Subject: Sewer inspection crawler with camera and laser profiler

We survey main sewers for towns and water companies. We need a tethered crawler that carries a camera and projects a laser ring, so that one run gives both the film and the pipe's profile above the water. We would take 150 a year.

Our pipes are round, from 450 to 900 mm inside. In all of them the camera must come within 15 mm of the pipe's centre, and the view must stay level. The operator has to look square at joints and side connections anywhere round the pipe, and must see the tether when reversing. The ring has to be filmed whole above the water in the 900 mm pipe as well.

The crawler is lowered on a single rope. Folded, it may be 350 mm wide and 300 mm high, and it may weigh 30 kg without the tether. It works in sewage, grit and standing water, sealed to IP68 at 10 m depth. It should drive at 25 m/min or more and pull 120 N steadily on its tether. If the power fails, the camera must not drop, and we must be able to haul the machine back by the tether with up to 1,000 N.

Our reels stay. They give 120 V DC, and the crawler may draw 300 W. The tether is 200 m long and 7 mm thick, with two 1 mm² power cores, a data pair, a video pair and an aramid strength member.

We understand that you have a general machine shop with sheet metal, welding and printing, and the usual suppliers of castings, forgings, extrusions, mouldings, rubber, gears, coatings and circuit boards.

---

**Where the pipe's centre lies**

The camera's height settles most of this machine, so I start with the wheels. Four wheels stand more surely on silt and joints than tracks, whose flat shoes touch a round pipe only on their edges. I choose 200 mm tyres with a conical outer shoulder, 300 mm over the hubs. The shoulder is an arc of 32 mm radius, centred 117 mm out and 68 mm below the axle. In a pipe of radius R, the pipe's centre is therefore at 32 + √((R − 32)² − 117²) above the tyres' lowest line: 185 mm in the 450 pipe and 433 mm in the 900.

The camera must travel almost 250 mm, yet fold under 300 mm. A single-stage mast would have to stand about as high as its stroke, with the camera on top. A single arm would tip the view by 50 degrees. A parallelogram folds flat and keeps the camera level. With 330 mm links from a shaft 171 mm up, and the camera's axis 28 mm below the links' upper ends, stops at 8 and 60 degrees give 189 to 429 mm. Limit sensors stop the motor about a degree earlier, at 195 and 426 mm. The error stays within 10 mm. Smaller 150 mm wheels on the same lift would leave the camera about 30 mm low in the largest pipe.

**Driving, and being hauled back**

The pull of 120 N at a 0.1 m radius is 6 N m a side. One 42 mm planetary gearmotor for each side gives 5 N m at 102 rpm. Four wheel motors would double the clutches and drivers. The motors are 131 mm long and the hull's room is 99 mm wide, so they lie lengthwise, side by side, and need a bevel pair. At 2:1 and 0.92 efficiency this gives 9 N m a side, or 180 N, at 51 rpm. A chain takes the drive to the rear axle. At the 15 N m peak its pull is at most 15/0.0205 = 730 N.

A geared motor would drag when the crawler is hauled. An electromagnetic tooth clutch between motor and pinion opens without power, so only the bevels and chains turn. It bears 12 N m and sees 15/(2 × 0.92) = 8.2 N m.

At that peak each bevel mesh carries 15/0.0189 = 790 N. The overhung pinion turns this into 1.5 kN on a 6200 bearing and 0.7 kN on a 6900, within their static ratings of 2.36 and 1.27 kN. The milled bulkhead that holds them has a toe under the meshes, screwed to the hull against the lift in reverse.

**A lift that stays up**

About 4.5 kg hangs on the links: 4.5 × 9.81 × 0.33 × cos 8° = 14 N m, or about 18 N m with the links' own weight. A gearmotor directly on the shaft would need a brake. I use a Tr 14 x 3 screw, whose lead angle of 4.4 degrees locks itself. A 1.5 N m motor at 0.33 efficiency pushes with 1,040 N on a lever that never acts at less than 33 mm. That is 34 N m, and I rate it at 30. The 45 N m peak puts 1.4 kN on a 3200 bearing with C0 of 4.3 kN, and at most about 170 MPa of torsion in the lift shaft's 11 mm squares if one link takes it all. A gas spring helps above about 12 degrees, but I do not count on it.

**Looking all round**

Endless roll about the pipe's axis and 90 degrees of tilt each way reach every joint. Roll needs a slip ring. If the head's half kilogram sat 40 mm off its axis, either drive would need 0.2 N m plus seal drag. Roll is rated at 0.7 N m and tilt at 0.45. A hand or a stone can twist far harder, so both 82-tooth gears slip against disc springs, at 0.9 and 0.65 N m. Through the 13:82 stages, at 0.9 efficiency, that is 0.16 and 0.11 N m at gearboxes that bear 0.45 and 0.25. Two 6805 bearings carry the roll spindle, and two MR128 the head.

A second camera and two lamps face rearward and watch the tether.

**The ring of light**

The camera's widest view is 45 degrees. A ring 1,180 mm ahead shows up to 2 × 1,180 × tan 22.5° = 980 mm, enough for the 900 pipe. The laser therefore rides on a rod and an aluminium extension of two 260 mm lengths, of which one or both come off for smaller pipes. A glass tube alone carries the cone mirror's cap, because ribs would shade the ring. The laser has its own cell, so no cable crosses the picture.

**Keeping water out**

The hull and deck are milled from 6061 and meet on a cord seal. At 150 a year, a casting would need patterns and a cure for porosity, and a welded hull would still have to be machined at every seat. At 10 m the 5 mm floor, 99 mm wide, sees 0.5 × 0.1 × 99²/5² = 20 MPa. Each axle is a cartridge with two 6002 bearings and two lip seals back to back: one holds air in, the other water out. Hull and camera have separate fill valves and pressure sensors, so a falling pressure warns of a leak.

Flat links and stays are laser cut from stainless sheet. Axles, studs, roll housing and tail fitting are turned. Gears that slip are brass, and the lift nut is bronze. Only the tyres, 600 a year, justify a mould. Motors, clutches, bevels, chains, bearings, seals, slip ring and camera modules are bought.

**Power and leads**

The tether's loop is 7 ohm: 3 A leaves 99 V, and an uncapped peak of 5.5 A would leave about 81 V. A converter for 43 to 160 V covers both and makes 24 V. The steady load of 10 A is 240 W, or roughly 270 W at its input.

One 6 mm cable runs from the deck to the carrier and slides through a guide under the links' cross bar. Every 12 V feed that leaves the hull is fused, so a pinched cable does not stop the traction. The hull's long leads lie in clips on the motors, and the deck's leads have loops, so the deck can stand beside the hull while it is plugged.

**Building it**

The input filter and the axle cartridges go in first, then the converter, then the drive unit, lowered in as one piece. Chains, tray and main board follow. The lift's cradle is built under the deck before the deck is closed. Stays, links and the finished carrier go on outside, then wheels, tail and profiler. A wheel comes off with one M8 screw, and the tail with one nut.

**Check against the brief**

- Centring within 15 mm: met, within 10 mm at both ends of the range.
- Level view: met by the parallelogram, whose links are all 330 mm with equal pivot offsets. A gravity sensor lets the roll drive correct a lean.
- Tether in view when reversing: met by the rear camera; the tail's end lies only arctan(40/270) = 8 degrees off its axis.
- Folded size: met, 300 mm wide and about 260 mm high.
- Mass: met by estimate, 25 kg against 30.
- Speed: met, 32 m/min on the flat and 30 in the 450 pipe.
- Pull of 120 N: the drive gives 180 N, but the motors' heat in the sealed hull must still be worked out. The tyres need a friction coefficient of 120/245 = 0.49, which is to be tested on wet concrete; if they slip, ballast must be added.
- 300 W: not shown, since the 270 W assume a converter efficiency of 0.89, which must be measured to set the cap. The tether's own loss of about 50 W comes on top; I have to ask whether your limit includes it, which would lower the cap to about 9.5 A. Uncapped, short peaks would draw 5.5 × 81 = about 450 W, so the controller caps the 24 V load at 10 × 300/270 = 11 A, which costs peak pull.
- Camera held without power: met by the screw, which runs back only below a friction of tan 4.4° × cos 15° = 0.074; greased bronze on steel has about 0.1 or more.
- Hauling at 1,000 N: the wheels run free; the potted aramid in the tail is to be tested.
- IP68 at 10 m: not shown. Ordinary lip seals bear about 0.5 bar against the water's 1 bar, so a filling pressure or pressure-rated seals must be settled before the test.
- Sewage and grit: seal wear and corrosion are to be tested.
- View all round: met without the profiler, except that in the 900 pipe the raised camera stands over the front tyres, which hide about 12 degrees on each side of the bottom; lowering the lift by about 25 mm brings it ahead of them, but 32 mm below the centre, which needs your agreement. With it fitted, missed toward the bottom, since its bar blocks the downward tilt. The profiler's clamp must move to the turning neck, which keeps the bar opposite the tilt; roll drive and bearings have to be worked out for it.
- Ring in the 900 pipe: it fits the picture, but the crank that carries the rod hides about 27 degrees at the bottom. In the 450 pipe, with the extension off, the line of sight to the ring meets the 16 mm wide crank 31 mm from the camera's axis, which hides 2 × arcsin(8/31) = 30 degrees. The need is missed wherever water does not cover that part. On the turning neck the crank could be rolled to the top on the way back, which would free it within the same run; joining both passes has to be tested.

Some other weaknesses stay open. The long rod sags by an estimated 20 mm, so the software must fit the ring's centre. Without power the free wheels do not hold on a slope; the tether must, and you have yet to confirm that your reels have a brake. Two rubber wheel chocks, not in the model yet, must therefore come in its box. In the street they stand on the downhill side of a right and a left wheel whenever the rope is slack; one alone would let the crawler swing round it. The lifting ring sits near the estimated centre of mass, but from the rear tyres to the camera the machine is about 730 mm long, so the crawler must be tipped through a 600 mm manhole. The tether does this from the street, with the profiler fitted. One rope bears the weight, but whether the tether may help is your decision. The laser's tip is 1,595 mm ahead of the lifting ring, 1,335 mm with one length of the extension, or 1,075 mm with none. Turned level under the rope in a 1,000 mm chamber, it needs a pipe of (1,595^⅔ − 500^⅔)^1.5 = 630 mm, 445 mm or 270 mm, and about 30 mm more for the laser's thickness. Below 660 mm both lengths would not go in, and with none the picture ends at 2 × 660 × tan 22.5° = 550 mm. Pipes between 500 and 700 mm therefore get one length, which shows up to 2 × 920 × tan 22.5° = 760 mm. The way down and up needs a trial.

The model below does not have the clamp on the turning neck yet, and I hold its release for it.

design.py (build123d, millimetres) builds the pieces and their assembly, and ends with product, the parts list, where each made piece names the folder of its shop programs. Its other words: bodies: what moves as one, the first standing still; joins: how the copies of a body hold; joints: a tree, each at 0 in the pose drawn; after: joints that move first; stops: copies that meet at the end of a range; loops: pins that close a linkage; couples: gears, screws, belts and cables; rolls: how it runs on the floor; cables: drawn only; order: each copy with the way it comes from, and how far; show: about six seconds of the product at work; along: threaded on before the wire is fixed; yearly: how many are made in a year; spec: the ratings, loads, sizes and flows of such a product; drives: what moves each axis; tools: tool points with their payload. Part 1 of 5:

FILE: design.py
"""Tethered four-wheel sewer crawler with camera lift, roll-and-tilt camera and ring laser profiler."""

import functools
import math

from build123d import *

# x points forward, y to the left, z up. Sizes called "out" are measured from the middle plane.

# ---- Threads and seals
PITCH = {1.6: 0.35, 2: 0.4, 2.5: 0.45, 3: 0.5, 4: 0.7, 5: 0.8, 6: 1, 8: 1.25, 12: 1.5, 16: 1.5}
CORE = {2: 1.6, 2.5: 2.05, 3: 2.5, 4: 3.3, 5: 4.2, 6: 5, 8: 6.8, 12: 10.5, 16: 14.5}
CLEAR = {1.6: 1.8, 2: 2.4, 2.5: 2.9, 3: 3.4, 4: 4.5, 5: 5.5, 6: 6.6, 8: 9}
SUNK = {1.6: 3, 2: 4.5, 2.5: 5.6, 3: 6.7, 4: 9, 5: 11.2}  # countersunk heads
CORD, GROOVE_W, GROOVE_DEEP = 1.5, 2, 1.25  # O-rings and their grooves
SLIP, TIGHT, LEAD = 0.04, 0.04, 0.5  # play of a spigot, interference of a press fit, lead-in chamfer
PILOT = 0.3  # what a reamer takes out of a dowel hole
EDGE_BREAK = 0.3  # on edges that a hand meets
SEAT = 0.01  # interference of a ball bearing's seat (k5, N7)
KEY, KEY_SEAT, KEY_TOP, LONG_KEY, SHORT_KEY, GEAR_KEY, LIFT_KEY = 5, 3, 9.8, 16, 12, 20, 28  # DIN 6885 on a 15 mm shaft

# ---- Hull and deck
HULL_L, HULL_W, HULL_LOW, HULL_TOP, HULL_R = 410, 126, 70, 136, 6
BUMPER_W, BUMPER_OUT = 64, 5
ROOM_L, ROOM_W, FLOOR_Z, ROOM_R = 384, 99, 75, 8.5
SPINE_X, SPINE_W, SPINE_TOP, POST_L, POST_TOP = (36, 156), 12, 85, 10, 90
FIT_D, FIT_L, FIT_THREAD, FIT_DEEP = 6, 20, 9.5, 3  # ISO 7379 shoulder screws in reamed holes
BED_X, BED_W = (-160, -93), 74.4
CONVERTER_X, CONVERTER_Z, CONVERTER_HOLES, CONVERTER_H = -129, 84, (48.3, 50.8), 13  # half brick
DECK_CORD, DECK_GROOVE_W, DECK_GROOVE_DEEP, DECK_SEAL_OFF = 2.5, 3.2, 2, 2.9
DECK_X, DECK_W, FLANGE_T, DECK_TOP, DECK_R = (-195, 192), 104, 4, 179, 3
HUMP_X, HUMP_TOP = (-60, -22), 191
EDGE_X, EDGE_W = -14, 1  # the chamfer round the front deck runs out before the hump
PAD_X, PAD_W, PAD_H = (104, 138), 82, 3
DECK_ROOM_X, DECK_ROOM_W, DECK_ROOF, CHEEK_X, CHEEK_IN, HUMP_ROOM_L, HUMP_ROOF = (-179, 186), 86, 173, (-86, -14), 36, 32, 186
LEDGE_Y, LEDGE_X = 58, 200.5
DECK_SCREWS = [(x, s * LEDGE_Y) for s in (-1, 1) for x in [-188 + 36 * k for k in range(4)] + [-12 + 40 * k for k in range(6)]] + [(s * LEDGE_X, y) for s in (-1, 1) for y in (-22, 22)]
GLAND_AT, GUIDE_X = (148, 5), (160, 186)
REAR_LAMP_Z = 163
VALVE_AT, REAR_CAMERA_AT, REAR_CAMERA_THREAD = (-40, 116), (38, 120), 14.5  # on the hull's rear face, to each side of the tail
FILTER_X, FILTER = -176, (26, 44, 16)
EYE_X, EYE_BOSS, EYE_BOSS_Z = 72, 18, 158  # the lowering ring hinges over the centre of mass with the lift down
REST_X, REST_L, REST_Y, REST_H, BUFFER_D = 168, 54, (52.5, 83), 13, 15  # behind the front wheels

# ---- Wheels and axles
WHEELBASE, AXLE_Z, AXLE_D = 328, 100, 15
TYRE_D, TYRE_IN, TYRE_OUT, CARCASS_D, LUGS, LUG_W = 200, 115, 147, 184, 32, 9
RIM_D, SEAT_D, RIM_OUT, DISH_D, WEB = 140, 136, 150, 124, (132, 142)
HUB_HOLE, HUB_HOLE_PCD, HUB_PCD, HUB_PHASE, HUB_SEAT = 26, 85, 35, 8, 138
SPACER_D, SPACER_IN, AXLE_END = 44, 100.6, 133.5
CARRIER_D, CARRIER_END, CARRIER_FLANGE, CARRIER_FLANGE_T, CARRIER_PCD = 42, 100, 59, 5, 50
CARRIER_SPIGOT, CARRIER_RING, HULL_LIP_D = 38, 57, 28
AXLE_BEARINGS, AXLE_SEALS = (51.5, 75), (85.5, 92.5)
AXLE_SHIM, AXLE_PLAY = 0.4, 0.1  # a shim on the hull's lip is picked to leave the bearings this end play
HULL_LIP = AXLE_BEARINGS[0] - AXLE_PLAY - AXLE_SHIM
GEAR_IN, SPROCKET_IN, CHAIN_Y, AXLE_THREAD = 27.5, 38, 43, 13.5
CHAIN_PITCH, SPROCKET_TEETH, REAR_PHASE = 8, 16, 247.5  # 05B-1
SPROCKET_R = CHAIN_PITCH / 2 / math.sin(math.pi / SPROCKET_TEETH)

# ---- Wheel drive
DRIVE_Y, BEVEL_M, BEVEL_TEETH, BEVEL_FACE = 22, 1.5, (15, 30), 8
PINION_WALL, MOTOR_WALL, WALL_W, WALL_TOP, WALL_SEAT = (104, 132), (52, 66), 75, 126, 107.5
WALL_SCREW_X, WALL_NOTCH, WALL_BOSS = (59, 112), (SPINE_W + 0.1, POST_TOP + 2.2), (37, 10)
TOE_SCREW_X, WALL_TOE_END, WALL_TOE_W, WALL_TOE_TOP = 146, 154, 28, 103
MOTOR_PCD, MOTOR_PILOT, TRAY_SCREW_Y = 32, 25, 31
PINION_BEARINGS, PINION_SEATS = (PINION_WALL[0], PINION_WALL[1] - 9), (22, 30)  # a 6900 at the rear, a 6200 behind the pinion
PINION_SCREW_X, PINION_END, CLUTCH_SPLIT, CLUTCH_HUB, CLUTCH_PCD = 136, 147, 78, 64, 36
RAIL_SCREW_X, RAIL_SCREW_Z, RAIL_END, RAIL_Z, RAIL_T, RAIL_ROOM = (-90, WALL_SCREW_X[1]), 111, 6, (104, 114.5, 116.9), 11.8, 6
BRACKET_X, BRACKET_T, BRACKET_FOOT, BRACKET_SCREWS = (-138, -84), 6, 6, (-134.5, -105)
SHOE_X, SHOE_Z, SHOE, SHOE_TRAVEL, TOWER_W = -124, 129.6, (20, 11, 10), 16, 14
LEAD_Y, LEAD_Z, LEAD_CLIPS = 33.6, (121.4, 125.6), (-55, -12)  # the hull's own leads lie in clips on the motors, under all that hangs from the deck
TRAY_X, TRAY_W, TRAY_T, STANDOFF = (52, 184), 84, 6, 6
BOARD_X, BOARD_L, BOARD_W, BOARD_T, BOARD_HOLES = 129, 108, 80, 1.6, (98, 70)
BOARD_Z = WALL_TOP + TRAY_T + STANDOFF
SOCKETS = {"supply": (-45, -23), "tether": (-47, 23), "right motor": (-29, -32), "left motor": (-29, 32), "lift motor": (-44, 0), "right clutch": (-47, -10), "left clutch": (-47, 10),
           "limits": (-12, -35), "height": (-12, 35), "rear lamp": (1, 35), "rear camera": (2, 28.5), "camera": (GLAND_AT[0] - BOARD_X, GLAND_AT[1])}  # on the main board

# ---- Lift
LIFT_X, LIFT_Z, LINK_L, LIFT_ANGLE, LIFT_RANGE = -56, 171, 330, 51.5, (8, 60)
SECOND = (27, -24)  # the lower links' pivots, from those of the upper links
LINK_T, UPPER_IN, LOWER_IN, UPPER_W, LOWER_W, SQUARE = 6, 64.5, 72, 23, 20, 11
SQUARE_PLAY = 0.1  # across the flats; the end screws clamp the links to the shaft's shoulders
SLOT, SLOT_OFF, SLOT_W, BAR_AT = (147.5, 226), 10, 8.1, (231, -2)
STAY_X, STAY_Z, STAY_L, STAY_T, STAY_IN, STAY_FLATS = 57, 197, 102, 5, 54.7, 6
FOOT_L, FOOT_W, FOOT_T, FOOT_Y, FOOT_SCREWS, FOOT_R = 36, 12, 6, 47.5, 26, 8
PIN_D, BUSH_D, STUD_D, STUD_THREAD, STUD_TAP, JOURNAL_L, BUSH_ROOM = 8, 10, 13, 10, 11.9, 7.8, 1.1
BOSS_D, BOSS_SPIGOT, BOSS_END, BOSS_RING = 32, 24, 64.2, 47
GAS_Y, GAS_EYE, GAS_SPAN = -28, 6, (113, 178)
LEVER_R, LEVER_W, LEVER_HUB, LEVER_END, LEVER_GAP, LEVER_THROAT = 38, 32, 27, 7.5, 18, 22
STRAP_L, STRAP_W, STRAP_T, STRAP_PLAY, STRAP_PIN_L, NUT_L, NUT_H = 28, 14, 5, 0.2, 12, 24, 20
SCREW_D, SCREW_LEAD, SCREW_CORE, SCREW_FLOOR, SCREW_PLAY, SCREW_Z = 14, 3, 10.5, 0.96, 0.15, 135  # Tr 14 x 3, ISO 2904
SCREW_SEATS, SCREW_THREAD_END, SCREW_SET, THRUST_W = (-62, 27), 4, 21.5, 14  # along the screw, from under the lift shaft
CRADLE_X, CRADLE_W, CRADLE_Z, WING_X, WING_Y, WING_Z, WING_SCREWS = (-76, 32), 60, (122, 153), (-24, 20), 48, 129, (-17, 13)
CHANNEL_X, CHANNEL_W, CHANNEL_SLOT, KEEL, THRUST_BLOCK, THRUST_SCREWS = (-59, 26), 43, 20, (28, 2), (42, 36), (31, 26)
PLATE_T, PLATE_SCREWS, LIFT_MOTOR_PCD, WING_DOWEL, WING_DOWEL_L = 5, 52, 28, 5, 12
READER_Y, READER_HOLES, LIMIT_AT, MAGNET_R, WING_SCREW_Y, SENSOR_H = 26, 26, (9.3, -26.5), 16, 43, 5  # the limit sensors switch at the magnet's edge, just short of the lift's stops
GUIDE_Y, GUIDE_OFF, GUIDE_TURN = 36, -10, 40  # the lift cable's guide hangs under the cross bar

# ---- Camera carrier: its origin is where the roll axis leaves its front face
BLOCK_L, BLOCK_W, BLOCK_Z, UPPER_PIVOT = 59, 80, (-32, 36), (-38, 28)
LOWER_PIVOT = (UPPER_PIVOT[0] + SECOND[0], UPPER_PIVOT[1] + SECOND[1])
CAVITY_D, CAVITY_FLOOR, GEAR_ROOM, BOX_RING = 52, -27, 37.5, 56  # the rear 6805 passes through the gear's room
POD_W, POD_H, TOP_POD, LOW_POD, POD_SCREWS, POD_WIRE = 92, 30, (-50, -1), (-40, -5), (-20, 24), -33
BLOCK_PLUG, BLOCK_VALVE = (-33, -20), -50  # the lift cable's connector on the left side, the fill valve underneath
PLUG_SEAT, PLUG_TAIL, PLUG_H, ELBOW, ELBOW_TURN = (28, 8.5), 15, 31, (29, 21.5), 25  # an angled M12 plug on its M16 x 1.5 socket; sunk in this seat, it passes 2 mm inside the upper link
PLUG_TAP, PLUG_DRILL = PLUG_TAIL + 2.5, PLUG_TAIL + 6.5
LAMP_STEP, LAMP_SCREWS, BEZEL_T, LENS_D, LENS_T, LENS_HOLE, REAR_PLATE_H = 23, 82.4, 8, 18, 3, 15, 34
LAMP_ROOM, LAMP_DEEP, LAMP_SEAL, LAMP_HOLES, LAMP_WIRE = (68, 20), 6, (72.4, 24.4), 23, -6
BOX_FLANGE, BOX_END, BOX_W, BOX_Z, BOX_CREASE, BOX_ROOF_W, BOX_ROOM = 6, -114, 54, (-22, 24), 9, 28, (46, -18.5, 13)
BOX_PLATE, BOX_PLATE_T, BOX_PLATE_X = (22, 17), 1, -77  # the bright plate on the box's right shoulder
BOX_SCREWS = [(y, z) for y in (-33, 33) for z in (BLOCK_Z[0] + 7, BLOCK_Z[1] - 7)]
NOSE_D, NOSE_L, NOSE_FLANGE, NOSE_FLANGE_T, NOSE_PCD, NOSE_SPIGOT, NOSE_IN, NOSE_RING = 46, 23, 62, 5, 54, 44, -14, -5
ROLL_BEARINGS, ROLL_SEAL, ROLL_TEETH = (-14, 5), 15.5, (-26.2, -22.7)
SPUR_M, PINION_Z, ROLL_Z, TILT_Z, MOTOR_PLATE_T = 0.4, 13, 82, 82, 2
ROLL_SPRING, TILT_SPRING = (12.2, 25, 0.7, 1.35), (8.2, 16, 0.6, 0.71)  # disc springs: bore, outside, thickness, height as fitted
ROLL_SHOULDER, ROLL_NUT, ROLL_THREAD, GEAR_SEAT, ROLL_WASHER, ROLL_TAB, TILT_SHIM = -17, -23.2, -21.5, 12, 1, 3, 0.2
SPINDLE_BORE, LOOP_ROOM, ROTOR_END, ROTOR_FLAT, HEAD_PLUG = 8.3, (26, 14), -20, 3, (-12, 10)  # the wires' way through the spindle
ROLL_CENTRES, TILT_CENTRES = SPUR_M * (PINION_Z + ROLL_Z) / 2, SPUR_M * (PINION_Z + TILT_Z) / 2
ROLL_PLATE_SCREWS, ROLL_PLATE_FLAT, RING_HOLES, MICRO_HOLES = 43, 19, 19, 9
ROLL_MOTOR_D, ROLL_MOTOR_L, ROLL_MOTOR_BOSS, ROLL_MOTOR_HOLES, ROLL_MOTOR_TURN = 13, 47, 5, 10, 33 * 360 / ROLL_Z  # low on the right, in line with a tooth
CAMERA_BOARD, CAMERA_POST = (51, 36), 20
CAMERA_SOCKETS = {"lift": (4, 10), "slip ring": (0, -8.5), "roll motor": (-12, -1), "front lamp": (13, -8.5), "rear lamp": (-13, -8.5), "lower lamp": (12, 0.5)}  # on the camera board

# ---- Camera
NECK_D, NECK_FLANGE, FORK_BACK, FORK_SEAT, FORK_SCREWS = 60, 66, 39, 43.5, 28
FORK_D, FORK_W, FORK_H, FORK_GAP, FORK_BASE, FORK_TIP, TILT_X = 80, 70, 70, 50.6, 52, 130, 83
COVER_D, COVER_T, COVER_PCD = 38, 2.5, 30
PLUG_D, PLUG_RING, WELL_D, WELL_Y, LID_Y, LID_PIN, WIRE_Y, WIRE_SLOT, TILT_FLOAT = 18, 25.9, 24, 28.6, 32.3, 7.5, 30.5, 4, 0.1  # the trunnion and the room under its cover
TILT_BEARING, TILT_SEAL, TRUNNION_IN, TILT_TEETH, TILT_THREAD, TILT_MAGNET = 18.8, (10, 16, 3), 8.5, (13.8, 16.8), 9, (14, 9.5, 12.5)
CUP_D, CUP_DEEP, CUP_FLOOR = 14, 2.5, 1.5
HEAD_D, HEAD_W, HEAD_FLATS, HEAD_L, HEAD_NOSE, HEAD_SPIGOT, HEAD_RING = 60, 50, 50, 56, 67, 55, 62  # from the tilt axis
HEAD_ROOM, HEAD_FLOOR, TAB_T, TAB_Y, TAB_SCREWS, CHASSIS_H = (36, 43), -12, 2.5, -24.5, (-21.5, 4.5), 16
HEAD_ROOM_R, GEAR_WELL, GEAR_WELL_Y, GEAR_WELL_FLOOR, GRAVITY_Y = 8.2, (18, 36), -8.7, -17.5, -6  # the room is deeper behind the tilt gear
ZOOM_X, ZOOM_W, ZOOM_SCREWS, RING_BOARD_D, RING_SCREWS, RING_WIRE, MOTOR_FACE = (25, 66), 30, (34, 56), 53, 47, 18, -11.5
FACE_D, FACE_END, FACE_T, FACE_SCREW, WINDOW_D, LED_R, LED_ANGLES, LED_GLASS = 62, 77, 4.5, 59, 26, 19.5, (-28, 0, 28, 152, 180, 208), 7

# ---- Profiler, from the carrier's origin
CLAMP_X, CLAMP_W, CLAMP_H, CLAMP_SCREWS, CLAMP_GAP = (9, 21), 76, 33, 62, 0.5
BAR_END, BAR_W, BAR_T, BAR_TOP, BAR_SCREWS, TOE_END, TOE_H = 261, 28, 10, -43, (15, 31), 38, 12
CRANK_FOOT, CRANK_HEAD, CRANK_W, CRANK_D, CRANK_SCREWS, ROD_SCREW = (241, 261), (263, 287), 16, 18, (246, 256), 281
ROD_D, ROD_WALL, ROD_X, ROD_SPOT = 12, 1.5, (269, 669), (7, -12)
EXTENSION_L, EXTENSION_WALL, COUPLING_D, COUPLING_L, COUPLING_SCREWS, ROD_SOCKET = 260, 3, 20, 60, (-15, 15), 18  # with both extensions the ring lies 1180 ahead of the lens, and fills 42 degrees in DN900; with one, 42 in DN700; with none, 41 in DN500
LASER_D, LASER_X, LASER_THREAD, GLASS_D, GLASS_WALL, GLASS_L, GLASS_SEAT = 30, ROD_X[1] + 2 * EXTENSION_L - ROD_SOCKET, 24, 26, 3, 26, 8
LASER_JOINT, LASER_CELL, LASER_L, BUTTON_AT, BUTTON_SEAT, BUTTON_THREAD, BUTTON_ROOM = 42, 54, 160, 31, 12, 9, 19  # from the rear of the laser head
MIRROR_TIP, MIRROR_L, CAP_L = LASER_L + 4, 18, 17
CELL_D, CELL_L = 18.6, 69  # a protected 18650

# ---- Tail, from the hull's rear face
TAIL_Z, TAIL_D, TAIL_L, TIP_D, TIP_L, TETHER = 106, 30, 200, 13, 80, 7
SOCKET_FLANGE, SOCKET_PCD, SOCKET_SPIGOT, SOCKET_L, TAIL_THREAD, INSERT_D = 56, 46, 24, 27, 36, 16
TAIL_KEY, TAIL_KEY_R, TAIL_KEY_Z, PLUG_RING_Z = 3, 10.2, (3, 19), 22  # the key enters 3 mm before the contacts
TAIL_WEB, TAIL_SEAL_END, TAIL_SEAL_L, POTTING_L = (165, 175), 187, 14, 40  # the tip squeezes the tether's seal by 2 mm

X, Y, Z = Vector(1, 0, 0), Vector(0, 1, 0), Vector(0, 0, 1)
DOWN, UP = (Align.CENTER, Align.CENTER, Align.MAX), (Align.CENTER, Align.CENTER, Align.MIN)
SIDES = (-1, 1)  # right, left


def at(x, y, z, way=Z, turn=0, across=None):
    """A place whose z points that way; its x is the product's x, or y where it looks along x."""
    across = across or (Y if abs(way.X) > 0.9 else X)
    return Location(Plane((x, y, z), across, way)) * Rot(0, 0, turn)


def ring_of(place, circle, count, start=0):
    return [place * Rot(0, 0, start + 360 * k / count) * Pos(circle / 2, 0, 0) for k in range(count)]


def lifted(places, *heights):
    return [p * Pos(0, 0, z) for p in places for z in heights]


def polar(r, angle):
    return r * math.cos(math.radians(angle)), r * math.sin(math.radians(angle))


def chamfered(points):
    """The corners of an outline; a third number chamfers that corner."""
    corners = []
    for before, p, after in zip(points[-1:] + points[:-1], points, points[1:] + points[:1]):
        for q in (before, after) if len(p) == 3 else ():
            share = p[2] / math.dist(p[:2], q[:2])
            corners.append((p[0] + (q[0] - p[0]) * share, p[1] + (q[1] - p[1]) * share))
        corners += [p] * (len(p) == 2)
    return corners


def outline(points, plane=Plane.XZ, radius=0):
    """A sketch through these corners. On the XZ plane it is the half section (r, z) of a turned piece."""
    with BuildSketch(plane, mode=Mode.PRIVATE) as sketch:
        with BuildLine():
            Polyline(*chamfered(points), close=True)
        make_face()
        if radius:
            fillet(sketch.vertices(), radius)
    return sketch.sketch


def groove(d, z):
    """Corners of an O-ring groove that starts at z, in a spigot for a bore of d."""
    return [((d - SLIP) / 2, z), (d / 2 - GROOVE_DEEP, z), (d / 2 - GROOVE_DEEP, z + GROOVE_W), ((d - SLIP) / 2, z + GROOVE_W)]


def drill(places, d, deep, lead=0):
    """Holes down the -z of each place, with a chamfer or countersink of that width."""
    with Locations(*places):
        Cylinder(d / 2, deep, align=DOWN, mode=Mode.SUBTRACT)
        if lead:
            Cone(d / 2, d / 2 + lead, lead, align=DOWN, mode=Mode.SUBTRACT)


def tap(places, d, deep):
    """Blind threads, with the tap drill two pitches deeper."""
    drill(places, d, deep)
    drill(places, CORE[d], deep + 2 * PITCH[d])


def ream(places, d, deep):
    """Blind dowel holes, with the drill a little deeper."""
    drill(places, d, deep)
    drill(places, d - PILOT, deep + 0.8)


def countersink(places, d, deep):
    drill(places, CLEAR[d], deep, (SUNK[d] - CLEAR[d]) / 2)


def keyseat(place, length):
    with BuildSketch(Plane(place), mode=Mode.PRIVATE) as seat:
        SlotOverall(length, KEY)
    extrude(seat.sketch, amount=-KEY_SEAT, mode=Mode.SUBTRACT)


def keyway():
    """Along z and toward +x, in a 15 mm bore."""
    Box(KEY_TOP, KEY, 400, align=(Align.MIN, Align.CENTER, Align.CENTER), mode=Mode.SUBTRACT)


def flats(across, start, end, angles):
    """Flats at that distance from the z axis."""
    with Locations(*[Rot(0, 0, a) * Pos(across + 10, 0, (start + end) / 2) for a in angles]):
        Box(20, 60, end - start, mode=Mode.SUBTRACT)


def flank(module, teeth, backlash):
    """Radius and half angle of a 20 degree involute tooth at its root, base, middle and tip."""
    pitch, pressure = module * teeth / 2, math.radians(20)
    base, root, tip = pitch * math.cos(pressure), pitch - 1.25 * module, pitch + module
    involute = lambda r: math.tan(math.acos(min(base / r, 1))) - math.acos(min(base / r, 1))
    half = lambda r: math.degrees(math.pi / 2 / teeth - backlash / 2 / pitch + involute(pitch) - involute(r))
    low = max(base, root)
    return [(r, half(r)) for r in (root, low, (low + tip) / 2, tip)]


def toothed(module, teeth, backlash, plane=Plane.XY):
    """The section of a spur gear with a tooth on +x."""
    root, low, middle, tip = flank(module, teeth, backlash)
    with BuildSketch(plane, mode=Mode.PRIVATE) as sketch:
        with BuildLine():
            for a in (360 * k / teeth for k in range(teeth)):
                for s in SIDES:
                    ThreePointArc(*[polar(r, a + s * half) for r, half in (low, middle, tip)])
                    if low[0] > root[0]:
                        Line(*[polar(r, a + s * half) for r, half in (root, low)])
                Line(polar(tip[0], a - tip[1]), polar(tip[0], a + tip[1]))
                Line(polar(root[0], a + root[1]), polar(root[0], a + 360 / teeth - root[1]))
        make_face()
    return sketch.sketch


# ================================================================ Hull and deck

AXLES = [(s * WHEELBASE / 2, side) for s in (1, -1) for side in SIDES]  # front right, front left, rear right, rear left
AXLE_FACES = [at(x, side * HULL_W / 2, AXLE_Z, side * Y) for x, side in AXLES]
TAIL = at(-HULL_L / 2, 0, TAIL_Z, -X)
VALVE, REAR_CAMERA = at(-HULL_L / 2, *VALVE_AT, -X), at(-HULL_L / 2, *REAR_CAMERA_AT, -X)
REAR_LAMP = at(DECK_X[0], 0, REAR_LAMP_Z, -X, 180)
CONVERTER_SCREWS = [(CONVERTER_X + a * CONVERTER_HOLES[0] / 2, b * CONVERTER_HOLES[1] / 2) for a in SIDES for b in SIDES]
FOOT_HOLES = [(STAY_X + a * FOOT_SCREWS / 2, side * FOOT_Y) for a in SIDES for side in SIDES]
WING_HOLES = [(x, side * WING_SCREW_Y) for x in WING_SCREWS for side in SIDES]
WING_DOWELS = [(sum(WING_X) / 2, side * WING_SCREW_Y) for side in SIDES]
BRACKET_HOLES = [(x, side * (WALL_W - BRACKET_T) / 2) for side in SIDES for x in BRACKET_SCREWS]
REST_SCREWS = [(x, y) for x, y in DECK_SCREWS if abs(x - REST_X) < REST_L / 2 and abs(y) == LEDGE_Y]
SEAL_PATH = (ROOM_L + 2 * DECK_SEAL_OFF, ROOM_W + 2 * DECK_SEAL_OFF, ROOM_R + DECK_SEAL_OFF)


def hull_plan(z):
    with BuildSketch(Plane.XY.offset(z), mode=Mode.PRIVATE) as plan:
        RectangleRounded(HULL_L, HULL_W, HULL_R)
        with BuildLine():
            Polyline((HULL_L / 2, -BUMPER_W / 2 - 8), (HULL_L / 2 + BUMPER_OUT, -BUMPER_W / 2), (HULL_L / 2 + BUMPER_OUT, BUMPER_W / 2), (HULL_L / 2, BUMPER_W / 2 + 8), close=True)
        make_face()
        fillet(plan.vertices().filter_by(lambda v: v.X > HULL_L / 2 - 1 and abs(v.Y) < BUMPER_W / 2 + 9), 10)
    return plan.sketch


def lamp_room(face):
    """Pocket, seal groove and threads for a lamp board and its bezel."""
    with BuildSketch(Plane(face), mode=Mode.PRIVATE) as pocket:
        SlotOverall(*LAMP_ROOM)
    extrude(pocket.sketch, amount=-LAMP_DEEP, mode=Mode.SUBTRACT)
    with BuildSketch(Plane(face), mode=Mode.PRIVATE) as seal:
        SlotOverall(LAMP_SEAL[0] + GROOVE_W, LAMP_SEAL[1] + GROOVE_W)
        SlotOverall(LAMP_SEAL[0] - GROOVE_W, LAMP_SEAL[1] - GROOVE_W, mode=Mode.SUBTRACT)
    extrude(seal.sketch, amount=-GROOVE_DEEP, mode=Mode.SUBTRACT)
    tap(ring_of(face, LAMP_SCREWS, 2), 3, 7)
    tap(ring_of(face * Pos(0, 0, -LAMP_DEEP), LAMP_HOLES, 2), 2.5, 5.2)


def make_hull():
    with BuildPart() as hull:
        extrude(hull_plan(HULL_LOW), amount=HULL_TOP - HULL_LOW)
        chamfer(hull.edges().group_by(Axis.Z)[0], 1)
        with BuildSketch(Plane.XY.offset(FLOOR_Z)):
            RectangleRounded(ROOM_L, ROOM_W, ROOM_R)
        extrude(amount=HULL_TOP, mode=Mode.SUBTRACT)
        with Locations((sum(SPINE_X) / 2, 0, FLOOR_Z)):
            Box(SPINE_X[1] - SPINE_X[0], SPINE_W, SPINE_TOP - FLOOR_Z, align=UP)  # locates the bulkheads across
        with Locations(*[(x, 0, SPINE_TOP) for x in (*WALL_SCREW_X, TOE_SCREW_X)]):
            Box(POST_L, SPINE_W, POST_TOP - SPINE_TOP, align=UP)
        with Locations((sum(BED_X) / 2, 0, FLOOR_Z)):
            Box(BED_X[1] - BED_X[0], BED_W, CONVERTER_Z - FLOOR_Z, align=UP)  # leads the converter's heat into the hull, and carries the chain brackets
        with BuildSketch(Plane.XY.offset(HULL_TOP)):
            RectangleRounded(SEAL_PATH[0] + DECK_GROOVE_W, SEAL_PATH[1] + DECK_GROOVE_W, SEAL_PATH[2] + DECK_GROOVE_W / 2)
            RectangleRounded(SEAL_PATH[0] - DECK_GROOVE_W, SEAL_PATH[1] - DECK_GROOVE_W, SEAL_PATH[2] - DECK_GROOVE_W / 2, mode=Mode.SUBTRACT)
        extrude(amount=-DECK_GROOVE_DEEP, mode=Mode.SUBTRACT)
        tap([Pos(x, y, HULL_TOP) for x, y in DECK_SCREWS], 4, 9.2)
        ream([Pos(x, 0, POST_TOP) for x in WALL_SCREW_X], FIT_D, FIT_DEEP)  # sets the bevel mesh and the clutches' gap
        tap([Pos(x, 0, POST_TOP) for x in WALL_SCREW_X], 5, FIT_DEEP + FIT_THREAD + 1)
        tap([Pos(TOE_SCREW_X, 0, POST_TOP)], 6, 13.5)
        tap([Pos(x, y, CONVERTER_Z) for x, y in CONVERTER_SCREWS + BRACKET_HOLES], 3, 8)
        drill(AXLE_FACES, CARRIER_SPIGOT, HULL_W / 2 - HULL_LIP, LEAD)
        drill(AXLE_FACES, HULL_LIP_D, (HULL_W - ROOM_W) / 2)  # the lip keeps the inner bearing in
        tap([p for face in AXLE_FACES for p in ring_of(face, CARRIER_PCD, 4, 45)], 4, 8.2)
        drill([TAIL], SOCKET_SPIGOT, (HULL_L - ROOM_L) / 2, LEAD)
        tap(ring_of(TAIL, SOCKET_PCD, 4, 45), 4, 8.2)
        drill([VALVE], 8, (HULL_L - ROOM_L) / 2 + 1)  # M8 for the fill valve
        drill([REAR_CAMERA], 16, (HULL_L - ROOM_L) / 2 + 3)  # M16 x 1.5 for the rear camera
    return hull.part


def make_deck():
    low = HULL_TOP + FLANGE_T
    side = [(DECK_X[0], low), (EDGE_X, low), (EDGE_X, DECK_TOP), (HUMP_X[1], DECK_TOP), (HUMP_X[1], HUMP_TOP), (HUMP_X[0], HUMP_TOP), (DECK_X[0], DECK_TOP)]
    with BuildPart() as deck:
        with Locations((EDGE_X, 0, low)):
            Box(DECK_X[1] - EDGE_X, DECK_W, DECK_TOP - low, align=(Align.MIN, Align.CENTER, Align.MIN))
        fillet(deck.edges().filter_by(Axis.Z).group_by(Axis.X)[-1], DECK_R)
        chamfer(deck.edges().group_by(Axis.Z)[-1].sort_by(Axis.X)[1:], EDGE_W)
        extrude(outline(side), amount=DECK_W / 2, both=True)
        fillet(deck.edges().filter_by(Axis.Z).group_by(Axis.X)[0], DECK_R)
        with Locations(*[(EDGE_X, s * (DECK_W / 2 + 1), DECK_TOP) for s in SIDES]):
            Cone(0, EDGE_W + 1, EDGE_W + 1, align=DOWN, mode=Mode.SUBTRACT)
        extrude(hull_plan(HULL_TOP), amount=FLANGE_T)
        with BuildSketch(Plane.XY.offset(DECK_TOP)):
            with Locations((sum(PAD_X) / 2, 0)):
                RectangleRounded(PAD_X[1] - PAD_X[0], PAD_W, 2)
        extrude(amount=PAD_H)
        ledge, pad = [deck.faces().filter_by(Plane.XY).filter_by_position(Axis.Z, z, z)[0].outer_wire().edges() for z in (low, DECK_TOP + PAD_H)]
        hump = deck.faces().filter_by(lambda f: f.center().X < HUMP_X[1] and f.normal_at().Z > 0.9 and f.center().Z > DECK_TOP).edges()
        chamfer(ledge + pad + hump.filter_by(lambda e: abs(e.center().X - HUMP_X[0]) > 1), EDGE_BREAK)
        with BuildSketch(Plane.XY.offset(DECK_TOP)):
            with Locations((sum(GUIDE_X) / 2, GLAND_AT[1])):
                SlotOverall(GUIDE_X[1] - GUIDE_X[0], 4)
        extrude(amount=-1, mode=Mode.SUBTRACT)
        wide, step = DECK_ROOM_W / 2, 14
        half = [(DECK_ROOM_X[0], wide), (CHEEK_X[0] - step, wide), (CHEEK_X[0], CHEEK_IN), (CHEEK_X[1], CHEEK_IN), (CHEEK_X[1] + step, wide), (DECK_ROOM_X[1], wide)]
        room = outline(half + [(x, -y) for x, y in half[::-1]], Plane.XY.offset(HULL_TOP), ROOM_R)
        extrude(room, amount=DECK_ROOF - HULL_TOP, dir=Z, mode=Mode.SUBTRACT)
        with BuildSketch(Plane.XY.offset(DECK_ROOF)):
            with Locations((LIFT_X, 0)):
                RectangleRounded(HUMP_ROOM_L, 2 * CHEEK_IN, ROOM_R)
        extrude(amount=HUMP_ROOF - DECK_ROOF, mode=Mode.SUBTRACT)
        with Locations((EYE_X, 0, EYE_BOSS_Z)):
            Cylinder(EYE_BOSS / 2, DECK_ROOF - EYE_BOSS_Z, align=UP)
        tap([Pos(EYE_X, 0, DECK_TOP)], 8, 15)
        ream([at(LIFT_X + x, y, HULL_TOP, -Z) for x, y in WING_DOWELS], WING_DOWEL, WING_DOWEL_L / 2)
        drill([Pos(x, y, low) for x, y in DECK_SCREWS], CLEAR[4], FLANGE_T)
        drill([at(LIFT_X, s * DECK_W / 2, LIFT_Z, s * Y) for s in SIDES], BOSS_SPIGOT, DECK_W / 2 - CHEEK_IN + 3, LEAD)
        tap([at(LIFT_X + SECOND[0], s * DECK_W / 2, LIFT_Z + SECOND[1], s * Y) for s in SIDES], 8, STUD_TAP)
        tap([Pos(x, y, DECK_TOP) for x, y in FOOT_HOLES], 4, 9.2)
        tap([at(LIFT_X + x, y, HULL_TOP, -Z) for x, y in WING_HOLES], 4, 10.2)
        drill([Pos(*GLAND_AT, DECK_TOP)], 12, DECK_TOP - DECK_ROOF)  # M12 x 1.5 for the gland
        lamp_room(REAR_LAMP)
        drill([REAR_LAMP * Pos(0, LAMP_WIRE, 0)], 7, DECK_ROOM_X[0] - DECK_X[0])
    return deck.part


def make_link_rest():
    """Stands on the deck's ledge, and holds a buffer under the lower link; y runs outward from the middle plane"""
    half = [(REST_L / 2, REST_Y[0]), (REST_L / 2, HULL_W / 2 + 2), (BUFFER_D / 2 + 2, REST_Y[1])]
    with BuildPart() as rest:
        extrude(outline(half + [(-x, y) for x, y in half[::-1]], Plane.XY, 3), amount=REST_H, dir=Z)
        drill([Pos(x - REST_X, y, REST_H) for x, y in REST_SCREWS if y > 0], CLEAR[4], REST_H)
        drill([Pos(0, LOWER_IN + LINK_T / 2, REST_H)], 4, REST_H)  # M4
    return rest.part


# ================================================================ Axles and wheels: z runs outward from the middle plane

AXLE_CARRIER = [(16 - SEAT / 2, AXLE_BEARINGS[0] + 0.2, 0.4), ((CARRIER_SPIGOT - SLIP) / 2, AXLE_BEARINGS[0] + 0.2, LEAD), *groove(CARRIER_SPIGOT, CARRIER_RING), ((CARRIER_SPIGOT - SLIP) / 2, HULL_W / 2),
                (CARRIER_FLANGE / 2, HULL_W / 2), (CARRIER_FLANGE / 2, HULL_W / 2 + CARRIER_FLANGE_T, LEAD), (CARRIER_D / 2, HULL_W / 2 + CARRIER_FLANGE_T), (CARRIER_D / 2, CARRIER_END, LEAD),
                (13, CARRIER_END, LEAD), (13, AXLE_SEALS[0]), (12, AXLE_SEALS[0]), (12, AXLE_BEARINGS[1] + 9), (16 - SEAT / 2, AXLE_BEARINGS[1] + 9)]  # two 6002 bearings, two seals 15 x 26 x 7
WHEEL_SPACER = [((AXLE_D + SLIP) / 2, SPACER_IN, LEAD), (SPACER_D / 2, SPACER_IN, LEAD), (SPACER_D / 2, AXLE_END, LEAD), ((AXLE_D + SLIP) / 2, AXLE_END)]
HUB = [(CLEAR[8] / 2, AXLE_END), (SPACER_D / 2 + 0.05, AXLE_END), (SPACER_D / 2 + 0.05, WEB[0]), (DISH_D / 2, WEB[0]), (DISH_D / 2 + 2, TYRE_IN), (SEAT_D / 2, TYRE_IN, LEAD), (SEAT_D / 2, TYRE_OUT),
       (RIM_D / 2, TYRE_OUT), (RIM_D / 2, RIM_OUT, 0.8), (DISH_D / 2 + 4, RIM_OUT), (DISH_D / 2 - 2, WEB[1]), (7, WEB[1]), (7, HUB_SEAT), (CLEAR[8] / 2, HUB_SEAT)]
HUB_SCREWS = ring_of(Pos(0, 0, 0), HUB_PCD, 3, HUB_PHASE + 90)


def axle_section(clip):
    """clip: where the circlip bears on the gear or sprocket (DIN 471, 15 mm)."""
    r, seat, (inner, outer) = AXLE_D / 2 - 0.01, (AXLE_D + SEAT) / 2, AXLE_BEARINGS
    return [(0, clip - 3.5), (r, clip - 3.5, LEAD), (r, clip - 1.1), (7.15, clip - 1.1), (7.15, clip), (r, clip), (r, inner), (seat, inner + LEAD), (seat, inner + 9), (9.5, inner + 9), (9.5, outer), (seat, outer),
            (seat, CARRIER_END), (r, SPACER_IN), (r, AXLE_END, 0.9), (0, AXLE_END)]


FRONT_KEY = (GEAR_IN + GEAR_KEY / 2 - 3, GEAR_KEY + KEY + 6)  # middle and length of the seat: it runs out at the end, so that a square key bears over the gear's whole hub
REAR_KEY, WHEEL_KEY = (SPROCKET_IN + 6.7, SHORT_KEY), (SPACER_IN + 9.4, LONG_KEY)


def axle(clip, key):
    """The seals' track is induction-hardened and ground."""
    with BuildPart() as shaft:
        revolve(outline(axle_section(clip)), Axis.Z)
        for middle, length in (key, WHEEL_KEY):
            keyseat(at(AXLE_D / 2, 0, middle, X, across=Z), length)
        tap([Pos(0, 0, AXLE_END)], 8, AXLE_THREAD)
    return shaft.part


def make_front_axle():
    return axle(GEAR_IN, FRONT_KEY)


def make_rear_axle():
    return axle(SPROCKET_IN, REAR_KEY)


def make_axle_carrier():
    with BuildPart() as carrier:
        revolve(outline(AXLE_CARRIER), Axis.Z)
        drill(ring_of(Pos(0, 0, HULL_W / 2 + CARRIER_FLANGE_T), CARRIER_PCD, 4, 45), CLEAR[4], CARRIER_FLANGE_T)
    return carrier.part


def make_wheel_spacer():
    with BuildPart() as spacer:
        revolve(outline(WHEEL_SPACER), Axis.Z)
        keyway()
        tap([Pos(0, 0, AXLE_END) * p for p in HUB_SCREWS], 5, 13)
    return spacer.part


def make_hub():
    with BuildPart() as hub:
        revolve(outline(HUB), Axis.Z)
        drill(ring_of(Pos(0, 0, WEB[1]), HUB_HOLE_PCD, 6, HUB_PHASE), HUB_HOLE, WEB[1] - WEB[0], LEAD)
        drill([Pos(0, 0, WEB[1]) * p for p in HUB_SCREWS], CLEAR[5], WEB[1] - WEB[0])
        drill([Pos(0, 0, WEB[1]) * p for p in HUB_SCREWS], 9.5, WEB[1] - HUB_SEAT)
    return hub.part


TYRE_PARTING = TYRE_IN + 6


def make_tyre():
    """A conical tyre that sits in the round of a pipe; the lugs run over its crown and down its outer shoulder."""
    bore, crown, tip = SEAT_D / 2 + 0.03, CARCASS_D / 2, TYRE_D / 2
    with BuildPart() as tyre:
        with BuildSketch(Plane.XZ):
            with BuildLine():
                Polyline((crown, TYRE_PARTING), (crown - 0.3, TYRE_IN + 3), (crown - 4, TYRE_IN), (bore, TYRE_IN), (bore, TYRE_OUT), (bore + 7, TYRE_OUT))
                RadiusArc((bore + 7, TYRE_OUT), (crown, TYRE_PARTING), 36)
            make_face()
        revolve(axis=Axis.Z)
        with BuildSketch(Plane.XZ, mode=Mode.PRIVATE) as lug:
            with BuildLine():
                Polyline((tip, TYRE_PARTING), (tip - 0.3, TYRE_IN + 3), (tip - 3, TYRE_IN + 1), (bore + 6, TYRE_IN + 1), (bore + 6, TYRE_OUT - 0.5), (bore + 13, TYRE_OUT - 0.5))
                RadiusArc((bore + 13, TYRE_OUT - 0.5), (tip, TYRE_PARTING), 32)
            make_face()
        one = extrude(lug.sketch, amount=LUG_W / 2, both=True, mode=Mode.PRIVATE)
        with PolarLocations(0, LUGS):
            add(one)
    return tyre.part


# ================================================================ Wheel drive

PINION_SHAFT = [(0, CLUTCH_SPLIT + 2), (5, CLUTCH_SPLIT + 2, LEAD), (5, PINION_WALL[0] - 2), (6.5, PINION_WALL[0] - 2), (6.5, PINION_WALL[0]), (5 + SEAT / 2, PINION_WALL[0]), (5 + SEAT / 2, PINION_WALL[1] - 0.2, 0.3),
                (3.99, PINION_WALL[1] - 0.2), (3.99, PINION_END, LEAD), (0, PINION_END)]


def make_pinion_shaft():
    with BuildPart() as shaft:
        revolve(outline(PINION_SHAFT), Axis.Z)
        flats(3, PINION_WALL[1] + 1, PINION_END + 1, [90])  # for the bevel pinion
        flats(4, CLUTCH_SPLIT, PINION_WALL[0] - 5, [90])  # for the clutch's rotor
    return shaft.part


def bulkhead_plate():
    with Locations((0, (FLOOR_Z + WALL_TOP) / 2)):
        RectangleRounded(WALL_W, WALL_TOP - FLOOR_Z, 2)


def bulkhead_holes(x):
    drill([Pos(x, 0, WALL_TOP)], FIT_D, WALL_TOP - POST_TOP)
    drill([Pos(x, 0, WALL_TOP)], 11, WALL_TOP - WALL_SEAT)
    tap([Pos(x, s * TRAY_SCREW_Y, WALL_TOP) for s in SIDES], 3, 7)


def drive_axis(x, side, way=X):
    return at(x, side * DRIVE_Y, AXLE_Z, way)


def make_motor_bulkhead():
    with BuildPart() as wall:
        with BuildSketch(Plane.YZ.offset(MOTOR_WALL[0])):
            bulkhead_plate()
            with Locations((0, FLOOR_Z)):
                RectangleRounded(WALL_NOTCH[0], 2 * (WALL_NOTCH[1] - FLOOR_Z), 2.1, mode=Mode.SUBTRACT)
            with Locations((0, SCREW_Z)):
                Circle(20, mode=Mode.SUBTRACT)  # clears the lift motor
        extrude(amount=MOTOR_WALL[1] - MOTOR_WALL[0])
        for side in SIDES:
            drill([drive_axis(MOTOR_WALL[0], side, -X)], MOTOR_PILOT, MOTOR_WALL[1] - MOTOR_WALL[0], LEAD)
            drill(ring_of(drive_axis(MOTOR_WALL[1], side), MOTOR_PCD, 4, 45), CLEAR[4], MOTOR_WALL[1] - MOTOR_WALL[0])
        bulkhead_holes(WALL_SCREW_X[0])
    return wall.part


def make_pinion_bulkhead():
    """At 15 N m a wheel, the 6200 takes 1.5 kN (C0 2.36) and the 6900 0.7 kN (C0 1.27). The toe reaches under both meshes, where its screw holds 1.8 kN in reverse."""
    rear, front = PINION_WALL
    axes = [(side * DRIVE_Y, AXLE_Z) for side in SIDES]
    with BuildPart() as wall:
        with BuildSketch(Plane.YZ.offset(rear)):
            bulkhead_plate()
        extrude(amount=front - rear)
        with BuildSketch(Plane.YZ.offset(front)) as bosses:
            bulkhead_plate()
            with Locations(*axes):
                Circle(WALL_BOSS[0] / 2)
            fillet(bosses.vertices().filter_by(lambda v: 1 < abs(v.Y - AXLE_Z) < WALL_BOSS[0] / 2), 6.5)
        extrude(amount=-WALL_BOSS[1])
        with BuildSketch(Plane.YZ.offset(front)):
            with Locations((0, (FLOOR_Z + WALL_TOE_TOP) / 2)):
                Rectangle(WALL_TOE_W, WALL_TOE_TOP - FLOOR_Z)
            with Locations(*axes):
                Circle(PINION_SEATS[1] / 2 + 0.5, mode=Mode.SUBTRACT)
        extrude(amount=WALL_TOE_END - front)
        with Locations((rear, 0, FLOOR_Z)):
            Box(WALL_TOE_END - rear, WALL_NOTCH[0], WALL_NOTCH[1] - FLOOR_Z, align=(Align.MIN, Align.CENTER, Align.MIN), mode=Mode.SUBTRACT)
        for side in SIDES:
            drill([drive_axis(rear, side, -X)], PINION_SEATS[0] - SEAT, front - rear, LEAD)
            drill([drive_axis(front, side)], PINION_SEATS[1] - SEAT, front - PINION_BEARINGS[1])  # its floor takes the pinion's thrust
            drill(ring_of(drive_axis(front, side), CLUTCH_PCD, 2, 90), CLEAR[3], front - rear)
            tap([at(RAIL_SCREW_X[1], side * WALL_W / 2, RAIL_SCREW_Z, side * Y)], 4, 6.2)
        bulkhead_holes(WALL_SCREW_X[1])
        drill([Pos(TOE_SCREW_X, 0, WALL_TOE_TOP)], CLEAR[6], WALL_TOE_TOP - WALL_NOTCH[1])
    return wall.part


SLEEVE_X = PINION_BEARINGS[0] + 6
SLEEVE_R, SLEEVE_L = (PINION_SEATS[0] + TIGHT) / 2, PINION_BEARINGS[1] - SLEEVE_X
BEARING_SLEEVE = [(9.5, 0), (SLEEVE_R, 0, 0.3), (SLEEVE_R, SLEEVE_L, 0.3), (9.5, SLEEVE_L)]


def make_bearing_sleeve():
    """Pressed into the bulkhead between the outer rings, so that both seats are bored from the front."""
    with BuildPart() as sleeve:
        revolve(outline(BEARING_SLEEVE), Axis.Z)
    return sleeve.part


RAIL_SPAN = RAIL_SCREW_X[1] - RAIL_SCREW_X[0]
RAIL_GRIP = RAIL_T - 4.8


def make_chain_rail():
    """Carries the chain's upper run over the motor and the clutch. y is the height; z = 0 lies on the bulkheads, and z runs outward."""
    low, under, top = RAIL_Z
    with BuildPart() as rail:
        with BuildSketch() as side:
            with Locations((0, (low + top) / 2)):
                Rectangle(RAIL_SPAN + 2 * RAIL_END, top - low)
            fillet(side.vertices().group_by(Axis.Y)[-1], RAIL_END - 1)
        extrude(amount=RAIL_T)
        with BuildSketch():
            with Locations((0, low)):
                RectangleRounded(RAIL_SPAN - 2 * RAIL_END, 2 * (under - low), 3.2)
        extrude(amount=RAIL_ROOM, mode=Mode.SUBTRACT)
        screws = [Pos(s * RAIL_SPAN / 2, RAIL_SCREW_Z, RAIL_T) for s in SIDES]
        drill(screws, CLEAR[4], RAIL_T)
        drill(screws, 7.5, RAIL_T - RAIL_GRIP)
    return rail.part


def make_chain_bracket():
    """Carries the rail's rear end and, in a slot, the shoe; x and y are the product's x and z."""
    sole, foot, top = CONVERTER_Z, CONVERTER_Z + BRACKET_FOOT, SHOE_Z + SHOE[1] / 2 + 0.5
    post = RAIL_SCREW_X[0] - RAIL_END
    with BuildPart() as bracket:
        with BuildSketch(Plane.XY.offset(-BRACKET_T / 2)):
            for x0, x1, high in ((*BRACKET_X, foot), (SHOE_X - TOWER_W / 2, SHOE_X + TOWER_W / 2, top), (post, BRACKET_X[1], RAIL_Z[2] - 1)):
                with Locations(((x0 + x1) / 2, (sole + high) / 2)):
                    Rectangle(x1 - x0, high - sole)
            with Locations((SHOE_X, SHOE_Z - SHOE_TRAVEL / 2)):
                SlotCenterToCenter(SHOE_TRAVEL, CLEAR[5], 90, mode=Mode.SUBTRACT)
        extrude(amount=BRACKET_T)
        drill([Pos(RAIL_SCREW_X[0], RAIL_SCREW_Z, BRACKET_T / 2)], 4, BRACKET_T)  # M4
        drill([at(x, foot, 0, Y) for x in BRACKET_SCREWS], CLEAR[3], BRACKET_FOOT)
    return bracket.part


def make_chain_shoe():
    """Set down onto the upper run behind the rail; its travel takes up 8 mm of chain, or 1 % of wear."""
    long, high, wide = SHOE
    with BuildPart() as shoe:
        with BuildSketch() as side:
            Rectangle(long, high)
            fillet(side.vertices().group_by(Axis.Y)[0], 7)
        extrude(amount=wide / 2, both=True)
        drill([Pos(0, 0, wide / 2)], 5, wide)  # M5
    return shoe.part


TRAY_SCREWS = [(x, s * TRAY_SCREW_Y) for x in WALL_SCREW_X for s in SIDES]
BOARD_POSTS = [(a * BOARD_HOLES[0] / 2, b * BOARD_HOLES[1] / 2) for a in SIDES for b in SIDES]

def make_tray():
    with BuildPart() as tray:
        with BuildSketch():
            with Locations((sum(TRAY_X) / 2, 0)):
                RectangleRounded(TRAY_X[1] - TRAY_X[0], TRAY_W, 8)
            with Locations((TRAY_X[0], 0)):
                RectangleRounded(44, 42, 4, mode=Mode.SUBTRACT)  # clears the lift motor
        extrude(amount=TRAY_T)
        drill([Pos(x, y, TRAY_T) for x, y in TRAY_SCREWS], CLEAR[3], TRAY_T)
        drill([Pos(BOARD_X + x, y, TRAY_T) for x, y in BOARD_POSTS], 3, TRAY_T)  # M3
    return tray.part


def make_main_board():
    with BuildPart() as board:
        with BuildSketch():
            RectangleRounded(BOARD_L, BOARD_W, 5)
            with Locations(*BOARD_POSTS):
                Circle(1.6, mode=Mode.SUBTRACT)
        extrude(amount=BOARD_T)
    return board.part


# ================================================================ Lift

def on_link(along, off):
    """x and z of a point on the upper link; off is toward its front edge."""
    c, s = polar(1, LIFT_ANGLE)
    return LIFT_X + along * c + off * s, LIFT_Z + along * s - off * c


def stay_pin():
    c, s = polar(1, LIFT_ANGLE)
    along, off = (STAY_X - LIFT_X) * c + (STAY_Z - LIFT_Z) * s, (STAY_X - LIFT_X) * s - (STAY_Z - LIFT_Z) * c
    return on_link(along + math.sqrt(STAY_L**2 - (off - SLOT_OFF) ** 2), SLOT_OFF)


STAY_PIN, CROSS_BAR, LINK_TOP = stay_pin(), on_link(*BAR_AT), on_link(LINK_L, 0)
STAY_ANGLE, GAS_ANGLE = [math.degrees(math.atan2(z - STAY_Z, x - STAY_X)) for x, z in (STAY_PIN, CROSS_BAR)]
GAS_L = math.dist(CROSS_BAR, (STAY_X, STAY_Z))
LEVER_TURN = LIFT_ANGLE - sum(LIFT_RANGE) / 2 - 90  # at half stroke the lever points down


def lever_pin(angle):
    """x and z of the lever's pins, with the links at this angle."""
    x, z = polar(LEVER_R, LEVER_TURN + angle - LIFT_ANGLE)
    return LIFT_X + x, LIFT_Z + z


def nut_x(angle):
    x, z = lever_pin(angle)
    return x - math.sqrt(STRAP_L**2 - (z - SCREW_Z) ** 2)


LEVER_PIN, NUT_X = lever_pin(LIFT_ANGLE), nut_x(LIFT_ANGLE)
STRAP_ANGLE = math.degrees(math.atan2(LEVER_PIN[1] - SCREW_Z, LEVER_PIN[0] - NUT_X))
STRAP_Y = LEVER_W / 2 + STRAP_PLAY + STRAP_T / 2
STRAP_PIN_IN = STRAP_Y + STRAP_T / 2 - STRAP_PIN_L
SHAFT_END = UPPER_IN + LINK_T - 0.2
SHAFT_R, LEVER_KEY = AXLE_D / 2 - 0.02, (0, LIFT_KEY)
LIFT_SHAFT = [(0, -SHAFT_END), (SHAFT_R, -SHAFT_END, 0.9), (SHAFT_R, -LEVER_W / 2 - 1.1), (7.15, -LEVER_W / 2 - 1.1), (7.15, -LEVER_W / 2), (SHAFT_R, -LEVER_W / 2),
              (SHAFT_R, LEVER_W / 2), (9.5, LEVER_W / 2), (9.5, LEVER_W / 2 + 3), (SHAFT_R, LEVER_W / 2 + 3), (SHAFT_R, SHAFT_END, 0.9), (0, SHAFT_END)]
SQUARE_TURN = LIFT_ANGLE - LEVER_TURN  # of the squares from the key
LIFT_BOSS = [(8.5, CHEEK_IN + 1, 0.3), ((BOSS_SPIGOT + TIGHT) / 2, CHEEK_IN + 1, LEAD), *[(r + (SLIP + TIGHT) / 2 * (k in (0, 3)), z) for k, (r, z) in enumerate(groove(BOSS_SPIGOT, BOSS_RING))],
             ((BOSS_SPIGOT + TIGHT) / 2, DECK_W / 2), (BOSS_D / 2, DECK_W / 2), (BOSS_D / 2, BOSS_END, 1), (13, BOSS_END, LEAD), (13, BOSS_END - 7.5), (8.5, BOSS_END - 7.5)]


def make_lift_shaft():
    """From quenched and tempered bar, since a hand on the camera puts 65 N m on it."""
    with BuildPart() as shaft:
        revolve(outline(LIFT_SHAFT), Axis.Z)
        keyseat(at(SHAFT_R, 0, LEVER_KEY[0], X, across=Z), LIFT_KEY)
        for start, end in ((-SHAFT_END, -UPPER_IN), (UPPER_IN, SHAFT_END)):
            flats((SQUARE - SQUARE_PLAY) / 2, start, end, [SQUARE_TURN + 90 * k for k in range(4)])
        tap([at(0, 0, s * SHAFT_END, s * Z) for s in SIDES], 6, 12)
    return shaft.part


def make_lift_boss():
    with BuildPart() as boss:
        revolve(outline(LIFT_BOSS), Axis.Z)
    return boss.part


def make_lift_lever():
    """Keyed to the lift shaft; it points along +x, and its two legs straddle the screw."""
    lean = math.degrees(math.acos((LEVER_HUB / 2 - LEVER_END) / LEVER_R))
    hub, eye = [[(x + polar(r, s * lean)[0], polar(r, s * lean)[1]) for s in SIDES] for x, r in ((0, LEVER_HUB / 2), (LEVER_R, LEVER_END))]
    with BuildPart() as lever:
        with BuildSketch():
            with BuildLine():
                ThreePointArc(hub[0], (-LEVER_HUB / 2, 0), hub[1])
                ThreePointArc(eye[0], (LEVER_R + LEVER_END, 0), eye[1])
                for start, end in zip(hub, eye):
                    Line(start, end)
            make_face()
        extrude(amount=LEVER_W / 2, both=True)
        with Locations((LEVER_THROAT, 0, 0)):
            Box(LEVER_R, LEVER_HUB, LEVER_GAP, align=(Align.MIN, Align.CENTER, Align.CENTER), mode=Mode.SUBTRACT)
        drill([Pos(0, 0, LEVER_W / 2)], AXLE_D, LEVER_W, LEAD)
        drill([Pos(LEVER_R, 0, LEVER_W / 2)], PIN_D, LEVER_W)
        drill([Pos(MAGNET_R, 0, LEVER_W / 2)], 4.1, 2)
        keyway()
    return lever.part


def make_lift_strap():
    """Pushes the lever from the nut, within 4 degrees of the screw's line; the cradle's walls keep it on its pins."""
    with BuildPart() as strap:
        with BuildSketch():
            with Locations((STRAP_L / 2, 0)):
                SlotCenterToCenter(STRAP_L, STRAP_W)
        extrude(amount=STRAP_T / 2, both=True)
        drill([Pos(x, 0, STRAP_T / 2) for x in (0, STRAP_L)], PIN_D + 0.05, STRAP_T)
    return strap.part
